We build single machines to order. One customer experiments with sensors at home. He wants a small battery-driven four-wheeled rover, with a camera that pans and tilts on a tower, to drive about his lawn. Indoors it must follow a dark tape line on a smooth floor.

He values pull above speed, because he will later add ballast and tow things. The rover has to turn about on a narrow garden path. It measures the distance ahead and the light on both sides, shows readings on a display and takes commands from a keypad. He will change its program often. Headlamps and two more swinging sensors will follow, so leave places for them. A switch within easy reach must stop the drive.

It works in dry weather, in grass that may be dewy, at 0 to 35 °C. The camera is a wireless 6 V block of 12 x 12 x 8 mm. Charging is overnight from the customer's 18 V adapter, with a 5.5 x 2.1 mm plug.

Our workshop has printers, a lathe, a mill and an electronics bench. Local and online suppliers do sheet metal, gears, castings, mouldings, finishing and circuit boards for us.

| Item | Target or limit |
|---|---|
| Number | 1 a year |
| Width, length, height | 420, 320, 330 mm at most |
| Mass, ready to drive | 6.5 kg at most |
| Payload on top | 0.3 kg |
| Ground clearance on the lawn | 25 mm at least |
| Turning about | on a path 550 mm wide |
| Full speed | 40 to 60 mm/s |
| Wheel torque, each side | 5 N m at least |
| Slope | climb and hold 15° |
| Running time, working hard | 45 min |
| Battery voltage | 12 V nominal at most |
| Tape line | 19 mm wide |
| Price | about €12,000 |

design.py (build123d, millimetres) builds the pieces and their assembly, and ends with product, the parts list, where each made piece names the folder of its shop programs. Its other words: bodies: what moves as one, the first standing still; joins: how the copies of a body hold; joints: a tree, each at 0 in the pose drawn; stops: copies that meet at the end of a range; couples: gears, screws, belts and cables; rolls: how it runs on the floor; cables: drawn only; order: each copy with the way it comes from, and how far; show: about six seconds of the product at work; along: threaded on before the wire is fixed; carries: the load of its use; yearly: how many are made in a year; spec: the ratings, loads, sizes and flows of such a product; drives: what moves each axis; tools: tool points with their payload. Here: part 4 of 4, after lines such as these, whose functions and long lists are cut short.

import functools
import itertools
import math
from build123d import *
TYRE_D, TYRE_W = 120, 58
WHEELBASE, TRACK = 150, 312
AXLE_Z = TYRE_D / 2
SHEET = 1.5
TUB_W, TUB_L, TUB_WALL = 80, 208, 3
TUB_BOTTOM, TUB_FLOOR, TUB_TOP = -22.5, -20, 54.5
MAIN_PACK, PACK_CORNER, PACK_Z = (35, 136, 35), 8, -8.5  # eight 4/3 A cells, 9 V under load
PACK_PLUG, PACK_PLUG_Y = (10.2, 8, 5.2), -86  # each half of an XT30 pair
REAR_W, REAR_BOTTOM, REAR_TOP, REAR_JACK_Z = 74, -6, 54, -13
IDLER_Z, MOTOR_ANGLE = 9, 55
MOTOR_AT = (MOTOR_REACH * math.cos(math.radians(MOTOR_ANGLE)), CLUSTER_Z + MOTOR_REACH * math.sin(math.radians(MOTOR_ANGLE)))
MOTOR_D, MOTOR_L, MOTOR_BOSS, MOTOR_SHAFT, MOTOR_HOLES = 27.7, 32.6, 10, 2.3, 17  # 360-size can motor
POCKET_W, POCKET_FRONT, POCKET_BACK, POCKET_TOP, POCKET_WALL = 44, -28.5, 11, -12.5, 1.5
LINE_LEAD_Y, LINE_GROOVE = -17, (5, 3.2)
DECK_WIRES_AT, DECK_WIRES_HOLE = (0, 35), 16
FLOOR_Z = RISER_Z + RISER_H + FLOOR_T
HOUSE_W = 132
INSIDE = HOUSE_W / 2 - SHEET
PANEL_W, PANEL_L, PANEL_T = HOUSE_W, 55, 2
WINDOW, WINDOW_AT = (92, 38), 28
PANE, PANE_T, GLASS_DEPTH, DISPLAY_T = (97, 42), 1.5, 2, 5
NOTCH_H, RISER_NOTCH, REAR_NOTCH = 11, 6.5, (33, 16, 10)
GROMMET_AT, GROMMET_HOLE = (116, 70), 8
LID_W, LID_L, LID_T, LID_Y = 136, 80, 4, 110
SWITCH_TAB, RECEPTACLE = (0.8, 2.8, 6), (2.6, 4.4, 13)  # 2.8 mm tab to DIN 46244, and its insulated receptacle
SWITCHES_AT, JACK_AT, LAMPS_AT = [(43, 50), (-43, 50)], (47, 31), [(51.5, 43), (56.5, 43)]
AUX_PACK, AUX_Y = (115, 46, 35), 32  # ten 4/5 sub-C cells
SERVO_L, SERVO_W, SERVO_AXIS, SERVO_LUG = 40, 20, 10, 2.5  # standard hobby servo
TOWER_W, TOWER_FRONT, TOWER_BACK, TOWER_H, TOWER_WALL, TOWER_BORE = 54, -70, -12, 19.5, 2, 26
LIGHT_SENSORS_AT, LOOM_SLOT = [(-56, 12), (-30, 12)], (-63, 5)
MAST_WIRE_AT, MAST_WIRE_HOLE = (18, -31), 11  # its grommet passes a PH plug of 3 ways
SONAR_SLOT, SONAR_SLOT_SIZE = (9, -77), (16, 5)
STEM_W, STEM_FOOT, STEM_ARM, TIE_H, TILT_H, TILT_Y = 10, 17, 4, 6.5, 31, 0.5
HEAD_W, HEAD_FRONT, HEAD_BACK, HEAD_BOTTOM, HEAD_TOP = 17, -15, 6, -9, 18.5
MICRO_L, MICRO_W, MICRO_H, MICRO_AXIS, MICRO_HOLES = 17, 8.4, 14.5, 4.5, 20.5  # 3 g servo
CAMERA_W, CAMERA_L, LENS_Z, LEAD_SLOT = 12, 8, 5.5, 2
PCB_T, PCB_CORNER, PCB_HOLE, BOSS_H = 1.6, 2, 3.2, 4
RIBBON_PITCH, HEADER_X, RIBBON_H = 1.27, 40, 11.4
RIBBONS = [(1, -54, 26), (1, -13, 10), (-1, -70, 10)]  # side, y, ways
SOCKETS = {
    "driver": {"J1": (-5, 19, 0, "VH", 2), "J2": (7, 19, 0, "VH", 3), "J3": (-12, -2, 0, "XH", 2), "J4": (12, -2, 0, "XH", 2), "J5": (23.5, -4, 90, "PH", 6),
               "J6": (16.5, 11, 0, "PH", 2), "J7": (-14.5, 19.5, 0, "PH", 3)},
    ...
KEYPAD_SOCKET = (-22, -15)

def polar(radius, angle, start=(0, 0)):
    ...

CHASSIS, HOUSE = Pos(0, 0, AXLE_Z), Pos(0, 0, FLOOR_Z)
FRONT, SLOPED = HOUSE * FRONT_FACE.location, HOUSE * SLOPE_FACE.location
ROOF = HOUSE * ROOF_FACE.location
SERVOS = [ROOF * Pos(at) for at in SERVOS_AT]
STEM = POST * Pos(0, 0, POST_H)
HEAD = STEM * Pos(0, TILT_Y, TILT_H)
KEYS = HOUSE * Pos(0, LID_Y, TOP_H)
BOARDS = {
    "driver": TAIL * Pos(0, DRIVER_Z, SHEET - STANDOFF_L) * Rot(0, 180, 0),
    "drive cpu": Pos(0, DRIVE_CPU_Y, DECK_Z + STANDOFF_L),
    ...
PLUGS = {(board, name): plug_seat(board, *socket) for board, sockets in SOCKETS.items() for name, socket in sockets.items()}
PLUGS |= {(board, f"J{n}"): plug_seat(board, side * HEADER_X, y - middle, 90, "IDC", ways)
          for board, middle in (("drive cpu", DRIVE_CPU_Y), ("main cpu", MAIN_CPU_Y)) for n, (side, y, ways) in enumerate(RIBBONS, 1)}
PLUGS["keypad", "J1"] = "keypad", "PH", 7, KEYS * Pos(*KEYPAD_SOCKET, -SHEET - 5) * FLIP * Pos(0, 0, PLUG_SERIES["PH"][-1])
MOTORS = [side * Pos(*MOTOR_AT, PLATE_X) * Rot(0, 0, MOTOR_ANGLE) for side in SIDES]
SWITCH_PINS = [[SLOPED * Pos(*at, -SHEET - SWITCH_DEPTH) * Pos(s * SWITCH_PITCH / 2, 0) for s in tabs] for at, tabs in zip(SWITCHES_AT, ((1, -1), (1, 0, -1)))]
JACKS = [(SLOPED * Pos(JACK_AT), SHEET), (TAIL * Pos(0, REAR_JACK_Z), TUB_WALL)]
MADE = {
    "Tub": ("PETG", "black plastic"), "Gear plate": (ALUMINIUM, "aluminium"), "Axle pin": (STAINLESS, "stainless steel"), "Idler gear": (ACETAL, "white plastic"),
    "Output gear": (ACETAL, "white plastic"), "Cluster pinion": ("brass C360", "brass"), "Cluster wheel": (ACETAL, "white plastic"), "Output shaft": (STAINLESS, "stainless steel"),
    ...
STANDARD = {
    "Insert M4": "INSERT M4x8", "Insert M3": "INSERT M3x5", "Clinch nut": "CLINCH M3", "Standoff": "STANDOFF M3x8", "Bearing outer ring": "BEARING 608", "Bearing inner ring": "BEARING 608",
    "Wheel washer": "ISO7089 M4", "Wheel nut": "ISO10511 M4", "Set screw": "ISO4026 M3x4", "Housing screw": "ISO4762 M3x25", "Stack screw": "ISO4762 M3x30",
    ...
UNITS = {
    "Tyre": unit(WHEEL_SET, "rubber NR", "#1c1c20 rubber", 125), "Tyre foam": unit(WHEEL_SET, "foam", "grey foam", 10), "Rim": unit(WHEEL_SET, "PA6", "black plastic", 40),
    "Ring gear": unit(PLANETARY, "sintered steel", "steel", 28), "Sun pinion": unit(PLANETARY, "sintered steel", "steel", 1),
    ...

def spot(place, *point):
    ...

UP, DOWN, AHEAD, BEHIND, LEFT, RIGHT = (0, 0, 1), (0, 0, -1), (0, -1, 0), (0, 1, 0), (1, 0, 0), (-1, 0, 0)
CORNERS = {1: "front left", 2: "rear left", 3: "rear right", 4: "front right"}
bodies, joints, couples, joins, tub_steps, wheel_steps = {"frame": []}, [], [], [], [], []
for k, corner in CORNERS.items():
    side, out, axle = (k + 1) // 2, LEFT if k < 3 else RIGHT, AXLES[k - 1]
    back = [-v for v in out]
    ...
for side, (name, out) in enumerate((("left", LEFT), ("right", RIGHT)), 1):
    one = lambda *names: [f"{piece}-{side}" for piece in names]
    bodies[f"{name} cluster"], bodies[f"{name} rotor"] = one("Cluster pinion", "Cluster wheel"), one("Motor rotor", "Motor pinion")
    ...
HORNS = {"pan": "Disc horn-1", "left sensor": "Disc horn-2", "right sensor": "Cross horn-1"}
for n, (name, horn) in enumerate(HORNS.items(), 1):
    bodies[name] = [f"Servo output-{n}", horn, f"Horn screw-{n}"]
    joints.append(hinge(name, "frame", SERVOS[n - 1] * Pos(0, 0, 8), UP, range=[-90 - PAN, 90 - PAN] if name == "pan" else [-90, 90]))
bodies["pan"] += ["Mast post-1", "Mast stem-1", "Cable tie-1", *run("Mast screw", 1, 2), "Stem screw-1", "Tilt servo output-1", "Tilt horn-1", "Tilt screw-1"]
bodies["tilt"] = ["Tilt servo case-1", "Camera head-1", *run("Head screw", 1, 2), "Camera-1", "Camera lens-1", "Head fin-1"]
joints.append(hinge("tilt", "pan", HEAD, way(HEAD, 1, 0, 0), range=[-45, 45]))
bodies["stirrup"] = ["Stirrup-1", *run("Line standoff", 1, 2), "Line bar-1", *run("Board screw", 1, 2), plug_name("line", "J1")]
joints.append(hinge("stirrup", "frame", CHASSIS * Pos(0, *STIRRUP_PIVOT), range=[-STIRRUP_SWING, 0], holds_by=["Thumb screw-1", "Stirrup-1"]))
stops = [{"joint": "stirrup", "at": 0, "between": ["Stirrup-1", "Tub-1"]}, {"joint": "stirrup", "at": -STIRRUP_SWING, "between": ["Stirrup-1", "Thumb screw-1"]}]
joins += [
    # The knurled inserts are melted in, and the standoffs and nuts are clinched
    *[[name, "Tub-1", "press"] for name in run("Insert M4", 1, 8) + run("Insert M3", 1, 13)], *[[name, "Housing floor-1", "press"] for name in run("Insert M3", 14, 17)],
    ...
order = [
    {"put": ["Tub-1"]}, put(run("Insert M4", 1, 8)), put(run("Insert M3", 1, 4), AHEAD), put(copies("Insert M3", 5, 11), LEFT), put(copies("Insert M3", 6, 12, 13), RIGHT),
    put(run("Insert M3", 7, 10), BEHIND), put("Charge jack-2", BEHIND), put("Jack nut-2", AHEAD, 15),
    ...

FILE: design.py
# Wiring
def lead(corners, d, colours, across, ends=None, bend=10, pitch=None, bundled=False):
    """Wires side by side, or in a bundle, along a line whose corners are bent as gently as there is room for. A corner's fourth item is its body."""
    points, on = [Vector(*c[:3]) for c in corners], [c[3] if len(c) > 3 else "frame" for c in corners]
    legs = [b - a for a, b in zip(points, points[1:])]
    needs = [0, *[math.tan(math.radians(a.get_angle(b) / 2)) for a, b in zip(legs, legs[1:])], 0]
    across = legs[0].cross(Vector(across)).cross(legs[0]).normalized()
    line = [(on[0], points[0], legs[0].normalized(), across)]
    for k, (before, after) in enumerate(zip(legs, legs[1:]), 1):
        radius = min(bend, before.length / (needs[k - 1] + needs[k]), after.length / (needs[k] + needs[k + 1]))
        heading, pivot = before.normalized(), Axis((0, 0, 0), before.cross(after))
        inward = pivot.direction.cross(heading) * radius
        centre, parts = points[k] - heading * radius * needs[k] + inward, math.ceil(before.get_angle(after) / 50)
        for turn in [before.get_angle(after) * n / parts for n in range(parts + 1)]:
            line.append((on[k], centre - inward.rotate(pivot, turn), heading.rotate(pivot, turn), across.rotate(pivot, turn)))
        across = line[-1][3]
    line.append((on[-1], points[-1], legs[-1].normalized(), across))
    line = [a for a, b in zip(line, line[1:]) if (b[1] - a[1]).length > 0.5] + line[-1:]
    twist = math.degrees(math.atan(across.cross(Vector(ends)).dot(line[-1][2]) / (across.dot(Vector(ends)) or 1e-9))) if ends else 0
    run_to = list(itertools.accumulate([0] + [(b[1] - a[1]).length for a, b in zip(line, line[1:])]))
    n, pitch, wires = len(colours), pitch or d + 0.05, []
    for k, colour in enumerate(colours):
        aside, turn = (pitch / 2 / math.sin(math.pi / n), 360 * k / n) if bundled else (pitch * (k - (n - 1) / 2), 0)
        through = [[body, at + side.rotate(Axis((0, 0, 0), heading), turn + twist * far / run_to[-1]) * aside, heading] for (body, at, heading, side), far in zip(line, run_to)]
        wires.append({"d": d, "finish": f"{colour} plastic", "through": [[body, *[[round(v, 2) + 0 for v in vector] for vector in vectors]] for body, *vectors in through]})
    return wires


def mouth(board, socket, out=1):
    """Where the wires are crimped in a plug, or a point further out."""
    return spot(PLUGS[board, socket][-1], 0, 0, out)


def rise(board, socket, z):
    at = mouth(board, socket)
    return [at, [*at[:2], z]]


def fall(board, socket, z):
    return rise(board, socket, z)[::-1]


def hang(socket, y, x, z):
    """Forward from a plug of the driver board, then down."""
    at = mouth("driver", socket)
    return [at, (at[0], y, at[2]), (x, y, z)]


def through_deck(x, z):
    return [(x, DECK_WIRES_AT[1] + 15, UNDER_DECK), (x, DECK_WIRES_AT[1], UNDER_DECK), (x, DECK_WIRES_AT[1], z)]


def shifted(corners, x=0, y=0):
    return [[c[0] + x, c[1] + y, *c[2:]] for c in corners]


RED, BLACK, WHITE, BLUE, TAN, GREY, AMBER = "#c0281e", "#141416", "#e4e4e2", "#2f5f96", "#c9a98a", "#8b8d90", "#d9702a"
PAIR, SERVO_WIRES = (RED, BLACK), ("#5a3a22", RED, AMBER)
UNDER_DECK, OVER_PACK = AXLE_Z + TUB_TOP - 5, FLOOR_Z + AUX_PACK[2] + 5
cables = []

# The three ribbons loop from the main controller round the floor's rim to the drive controller: (distance from the middle, height)
UPPER, LOWER = [spot(BOARDS[board], 0, 0, PCB_T + RIBBON_H)[2] for board in ("main cpu", "drive cpu")]
LOOPS = [[(51, UPPER), (61, 155), (68, 155), (82, 160), (93, 152), (91, 140), (79, 137.5), (68, LOWER)], [(51, UPPER), (61, 154), (72, 154), (88, 158), (97, 149), (91, 138), (72, LOWER)],
         [(50, UPPER), (59, 151.5), (72, 151.5), (88, 164), (105, 161), (106, 147), (90, 140), (70, LOWER)]]
for (side, y, ways), loop, colour in zip(RIBBONS, LOOPS, (WHITE, WHITE, BLACK)):
    cables += lead([(side * x, y, z) for x, z in [(HEADER_X, UPPER), *loop, (HEADER_X, LOWER)]], 1.2, [colour] * ways, BEHIND, pitch=RIBBON_PITCH, bend=14)

# In the tub; each lead hangs in a loop, so that the rear cover draws out far enough to unplug it
# The pack's lead runs forward under the pack, and its loop also lets the XT30 pair draw out of the hatch
ON_FLOOR, OVER_POCKET = AXLE_Z + TUB_FLOOR + PACK_PLUG[2] / 2, AXLE_Z + POCKET_TOP + POCKET_WALL + 1.2
cables += lead([*hang("J1", 70, 0, ON_FLOOR), (0, 28, ON_FLOOR), (0, POCKET_BACK + 5, OVER_POCKET), (0, POCKET_FRONT - 5, OVER_POCKET), (0, -46, ON_FLOOR), (0, PACK_PLUG_Y + PACK_PLUG[1] + 5, ON_FLOOR)],
               1.6, PAIR, LEFT, LEFT, pitch=4)
cables += lead([(0, PACK_PLUG_Y - PACK_PLUG[1], ON_FLOOR), (0, -TUB_L / 2 + 4, ON_FLOOR), (0, -TUB_L / 2 + 4, AXLE_Z + PACK_Z)], 1.6, PAIR, LEFT, pitch=4)
cables += lead([*shifted(hang("J7", 81, -20, 68), -1), (0, 81, AXLE_Z + REAR_JACK_Z), spot(JACKS[1][0], 0, 0, -13)], 1.3, PAIR, LEFT, LEFT, pitch=2)

for motor, socket, s, z in zip(MOTORS, ("J3", "J4"), (-1, 1), (AXLE_Z + MOTOR_AT[1], 79.5)):
    for turn, colour, e in zip((0, 180), PAIR, (-s, s)):
        tag, out = [spot(motor, *polar(10, turn - MOTOR_ANGLE), -MOTOR_L - reach) for reach in (4, 9.4 - e)]
        down = [[*out[:2], z]] if s > 0 else []
        cables += lead([*shifted(hang(socket, 76, 14 * s, 60), -1.25 * s * e), (out[0], 50, 60), (out[0], 50, z), *down, out, tag], 1.3, [colour], LEFT, bend=8)
cables += lead([*hang("J5", 82, 9, 50), (1, 50, 50), *through_deck(-4, 140.5), *fall("drive cpu", "J4", 140.5)], 0.8, (RED, BLACK, *[GREY] * 4), LEFT, bundled=True)

# Stop switch and its lamp: out of the riser's back, round the heat sink and in by the grommet, to the switch's two tabs and to the regulator board
REAR_GROMMET = spot(HOUSE, HOUSE_W / 2, *GROMMET_AT)


def outer_pair(start, x, d, colours, loop, lift, end):
    level = REAR_GROMMET[2] + lift
    return lead([*start, (start[-1][0], 52, 66), *through_deck(x, 131), (x + 31, 85, 137), (x + 31, 111, 137), *loop, (74, REAR_GROMMET[1], level), *[(c[0], c[1], c[2] or level) for c in end]],
                d, colours, LEFT, bend=25)


for wire, pin in zip(outer_pair(shifted(hang("J2", 66, 6, 66), -2), 0, 1.6, (BLUE, WHITE), [(64, 114, 136), (86, 116, 150), (97, 116, 179), (88, 116, 208)], 1.1,
                                [(44, REAR_GROMMET[1], None), (43, 88, 200)]), SWITCH_PINS[0]):
    _, at, heading = wire["through"][-1]
    tail = SWITCH_TAB[2] - RECEPTACLE[2]
    wire["through"] += lead([at, [a + 16 * b for a, b in zip(at, heading)], spot(pin, 0, 0, tail - 9), spot(pin, 0, 0, tail)], 1.6, [BLACK], LEFT)[0]["through"][1:]
    cables.append(wire)
cables += outer_pair(hang("J6", 71, 9, 66), 4, 1, (BLACK, BLUE), [(62, 112, 139), (81, 116, 153), (92, 116, 180), (85, 116, 205)], -1.4, [(53, REAR_GROMMET[1], None), *fall("power", "J7", 185)])

# Line bar: out under the wide ribbon, down behind the front bracket, and in by the belly's groove; its loop is the slack for the stirrup's swing
IN_GROOVE = AXLE_Z + TUB_BOTTOM + LINE_GROOVE[1] / 2
cables += lead([mouth("main cpu", "J11"), mouth("main cpu", "J11", 5), (64, -49, 150), (75, -45, 150), (78, -31, 146), (86, -31, 126), (79, -30, 112), (90, -28, 85), (92, -6, 58), (70, -8, IN_GROOVE + 2),
                *[(*at, "stirrup") for at in ((50, LINE_LEAD_Y, IN_GROOVE), (20, LINE_LEAD_Y, IN_GROOVE), mouth("line", "J1", 3.5), mouth("line", "J1"))]],
               0.7, [AMBER, AMBER, RED, AMBER] * 2, BEHIND, bundled=True, bend=30)

# Sonar: up through the roof and round the visor's edge
curl = [*rise("main cpu", "J12", 166), *shifted([(*SONAR_SLOT, 190), (*SONAR_SLOT, 200.5)], y=0.9), (9, -92.5, 197.5), (10, -96.5, 207), (8, -94, 217), mouth("sonar", "J1", 9), mouth("sonar", "J1")]
for k in range(8):
    cables += lead(shifted(curl, 1.1 * (k - 3.5)), 1.05, [TAN], LEFT, bend=20)

# Light sensors: four pairs gather in the tower, arch over the roof's corner and go in by the wide ribbon's open notch, lying on the ribbon
IN_NOTCH = (INSIDE + SHEET / 2, -42, FLOOR_Z + NOTCH_H - 0.9)
loom = lead([(23, LOOM_SLOT[0], 199), (30, LOOM_SLOT[0], 199), (32, -73, 214), (45, -74, 210), (65, -69, 202), (72, -58, 189), (74, -42, 174), (70, *IN_NOTCH[1:]), IN_NOTCH],
            0.6, [TAN, TAN, WHITE, TAN] * 2, (0, 2, -3), BEHIND, bend=14)
onward = lead([IN_NOTCH, (62.5, *IN_NOTCH[1:]), (56, -44, 164), (56, -79, 165), (40, -79, 169), *fall("main cpu", "J13", 169)], 0.6, [TAN] * 8, BEHIND, LEFT, bend=6)
for wire in loom:
    wire["through"] += min(onward, key=lambda other: math.dist(other["through"][0][1], wire["through"][-1][1]))["through"][1:]
for k, wire in enumerate(loom):
    s, (y, z), joint = (1, -1)[k // 4], LIGHT_SENSORS_AT[k // 2 % 2], wire["through"][0][1]
    leg = spot(ROOF, s * (TOWER_W / 2 - TOWER_WALL - 3), y + 1.5 * (-1) ** k, z)
    x, lane = 16.5 - 0.7 * (k % 4), -64.5 - 0.7 * (k % 4)
    inside = [leg, (s * x, *leg[1:]), *([(-x, lane, leg[2]), (12, lane, leg[2])] if s < 0 else []), (x if s > 0 else 12, *joint[1:]), joint]
    wire["through"][:1] = lead(inside, 0.6, [TAN], UP, bend=4)[0]["through"]
cables += loom

# Servos, display, keypad and the 12 V side
for servo, socket in zip(SERVOS, ("J6", "J8", "J5")):
    start, (x, y, _) = spot(servo, 0, SERVO_AXIS - SERVO_L / 2, -22), mouth("main cpu", socket)
    cables += lead([start, (start[0], y - 9, start[2]), (x, y - 9, start[2]), *fall("main cpu", socket, start[2])], 0.9, SERVO_WIRES, LEFT, LEFT)
# The display's lead is folded back between the servos and the keypad's hangs in the tail, so that the front panel opens 80 and the back shell 120 with their plugs in
DISPLAY_X = SOCKETS["main cpu"]["J4"][0]
cables += lead([*rise("main cpu", "J4", 178), (DISPLAY_X, -28, 178), (DISPLAY_X, -28, 186), (DISPLAY_X, -70, 186), spot(FRONT, DISPLAY_X, WINDOW_AT + 21, -PANEL_T - GLASS_DEPTH - DISPLAY_T - PCB_T)],
               1, [GREY] * 10, LEFT, bend=5, pitch=2)
cables += lead([*rise("main cpu", "J9", OVER_PACK), *[(KEYPAD_SOCKET[0], y, z) for y, z in ((112, OVER_PACK), (116, 164), (140, 164), (140, 206))], *fall("keypad", "J1", 206)], 1, [GREY] * 7, LEFT, LEFT, pitch=2)
cables += lead([*rise("power", "J4", OVER_PACK), *fall("main cpu", "J10", OVER_PACK)], 1.3, PAIR * 2, LEFT, LEFT, pitch=2)
cables += lead([(mouth("power", "J1")[0], AUX_Y + AUX_PACK[1] / 2, 174), *fall("power", "J1", 174)], 1.6, PAIR, LEFT, pitch=2.5)
for s, pin in zip((1, 0, -1), SWITCH_PINS[1]):
    cables += lead([spot(pin), spot(pin, 0, 0, -12 + 2 * s), *shifted(fall("power", "J2", OVER_PACK + 3 + 2 * s), 2.5 * s)], 1.6, [RED], LEFT)
for at, depth, socket, x, d, pitch in ((JACK_AT, 13, "J3", 0, 1.3, 2.5), (LAMPS_AT[0], SHEET + 4, "J6", -1.25, 0.8, 1.25), (LAMPS_AT[1], SHEET + 4, "J6", 1.25, 0.8, 1.25)):
    cables += lead([spot(SLOPED, *at, -depth), spot(SLOPED, *at, -38 + depth), *shifted(fall("power", socket, OVER_PACK), x)], d, PAIR, LEFT, LEFT, pitch=pitch)

# Camera and tilt servo: tied to the stem's foot, then a slack loop down into the tower
for s, colours, start, end in (
        (1, [BLACK] * 3, [(5 - HEAD_W, MICRO_W / 2, 0), (5 - HEAD_W, HEAD_BACK + 4, 0), (-7, HEAD_BACK + 4, -9)], fall("main cpu", "J7", 175)),
        (-1, [BLACK] * 2, [(-HEAD_W / 2, HEAD_FRONT + CAMERA_L - 1, LENS_Z - CAMERA_W / 2), (-HEAD_W / 2, HEAD_FRONT + CAMERA_L - 1, -14), (-9, HEAD_BACK + 1, -13)], [(38, 0, OVER_PACK - 3), *fall("power", "J5", OVER_PACK - 3)])):
    tie, (x, y) = STEM * Pos(s, STEM_W / 2 + 0.9), MAST_WIRE_AT
    cables += lead([*[(*spot(HEAD, *at), "tilt") for at in start], *[(*spot(tie, 0, 0, z), "pan") for z in (13, -9)], (15 + s, -45, 221), (22 + s, -39, 233), (x + s, y, 227), (x + s, y, 175 if s > 0 else OVER_PACK - 3), *end],
                   0.6, colours, LEFT, bundled=True, bend=6)

product = {
    "name": "Offroader four-wheel hobby rover",
    "yearly": 1,
    "pieces": {**{name: {"folder": name.lower().replace(" ", "_"), "material": material, "finish": finish} for name, (material, finish) in MADE.items()},
               **{name: {"bought": size, **({"finish": "zinc steel"} if "screw" in name else {})} for name, size in STANDARD.items()}, **UNITS},
    "bodies": bodies,
    "joins": joins,
    "joints": joints,
    "stops": stops,
    "couples": couples,
    # 1 N cm at 1.7 A gives 0.2 N m after 30:1 and 5.6 N m a side after 40:1, each stage at 70%; 9000 rpm gives 45 degrees a second, or 47 mm a second on the ground.
    # The bridges chop at 1.8 A, so a jammed wheel gets 6 N m: 36 MPa in the rim's hex and 260 MPa on the spindle's flats
    "drives": [*[{"joint": f"front {name} wheel", "by": [f"Motor case-{n}", f"Motor rotor-{n}"], "rated": 5.6, "peak": 6, "speed": 45} for n, name in ((1, "left"), (2, "right"))],
               *[{"joint": name, "by": [f"Servo case-{n}", f"Servo output-{n}"], "rated": 0.15, "peak": 0.3, "speed": 300} for n, name in enumerate(HORNS, 1)],
               {"joint": "tilt", "by": ["Tilt servo output-1", "Tilt servo case-1"], "rated": 0.025, "peak": 0.05, "speed": 400}],
    "rolls": {"along": list(AHEAD), "wheels": [[f"{corner} wheel", f"Tyre-{k}"] for k, corner in CORNERS.items()]},
    "tools": [{"on": "Lid-1", "at": spot(KEYS, 0, 0, LID_T), "payload_kg": 0.3}],
    "carries": [{"on": ["Lid-1"], "newtons": 3}],
    # Drive rail: 9 V pack (XT30, driver J1), fuse 5 A, stop switch (J2, blue and white), then both bridges, the drive lamp (J6) and the tub's 5 V 0.5 A; 3.7 A with both motors stalled.
    #   Left motor: Q11 to Q14, pair from J3. Right motor: Q21 to Q24, pair from J4. A shunt and a comparator in each bridge limit its motor to 1.8 A, at start and stall.
    #   A resistor and a diode at each gate give the legs their dead time. No brakes or encoders: a bridge shorts its motor.
    #   The drive controller takes the tub's 5 V and pulses the bridges through six wires (driver J5 to its J4), at 60% at most except for heavy towing.
    # Upper rail: 12 V pack (regulator board J1), fuse 3 A, main switch (J2), then 5 V 0.25 A for the logic, 5 V 2 A for the servos (both J4), 6 V 0.1 A for the camera (J5) and the lamps (J6, J7).
    #   The servos' regulator switches; the other two put 2.4 W into the heat sink, 10 K over the air.
    #   Main controller: display J4, servos J5 to J8 (right, pan, tilt, left), keypad J9, supply J10, line bar J11 (orange, fused 0.2 A), sonar J12 (tan), light sensors J13, programming port J14.
    #   Three ribbons (J1 to J3) link the controllers, through resistors so that neither feeds the other when it is off, and join the two packs' minus.
    # Charging: one 18 V adapter suits both jacks (driver J7, regulator board J3), and a forked lead in the box feeds them at once. Behind each stand a diode and a resistor, for 0.24 A into the 9 V pack and 0.1 A into the 12 V one, which they bear for days.
    #   The main switch changes the 12 V pack over from the regulators to its charging line, so that pack charges only while the upper rail is off.
    "cables": cables,
    "order": order,
    "show": [{"move": {"roll": 75 * n, "pan": pan, "tilt": tilt, "left sensor": sweep, "right sensor": -sweep}, "seconds": 1.6, "steady": True}
             for n, (pan, tilt, sweep) in enumerate(((105, -30, 70), (25, 35, -70), (-55, -30, 70), (25, 0, 0)), 1)],
    "spec": {"grams": 6000, "size": [TRACK + TYRE_W, None, None], "volts": 12},
}
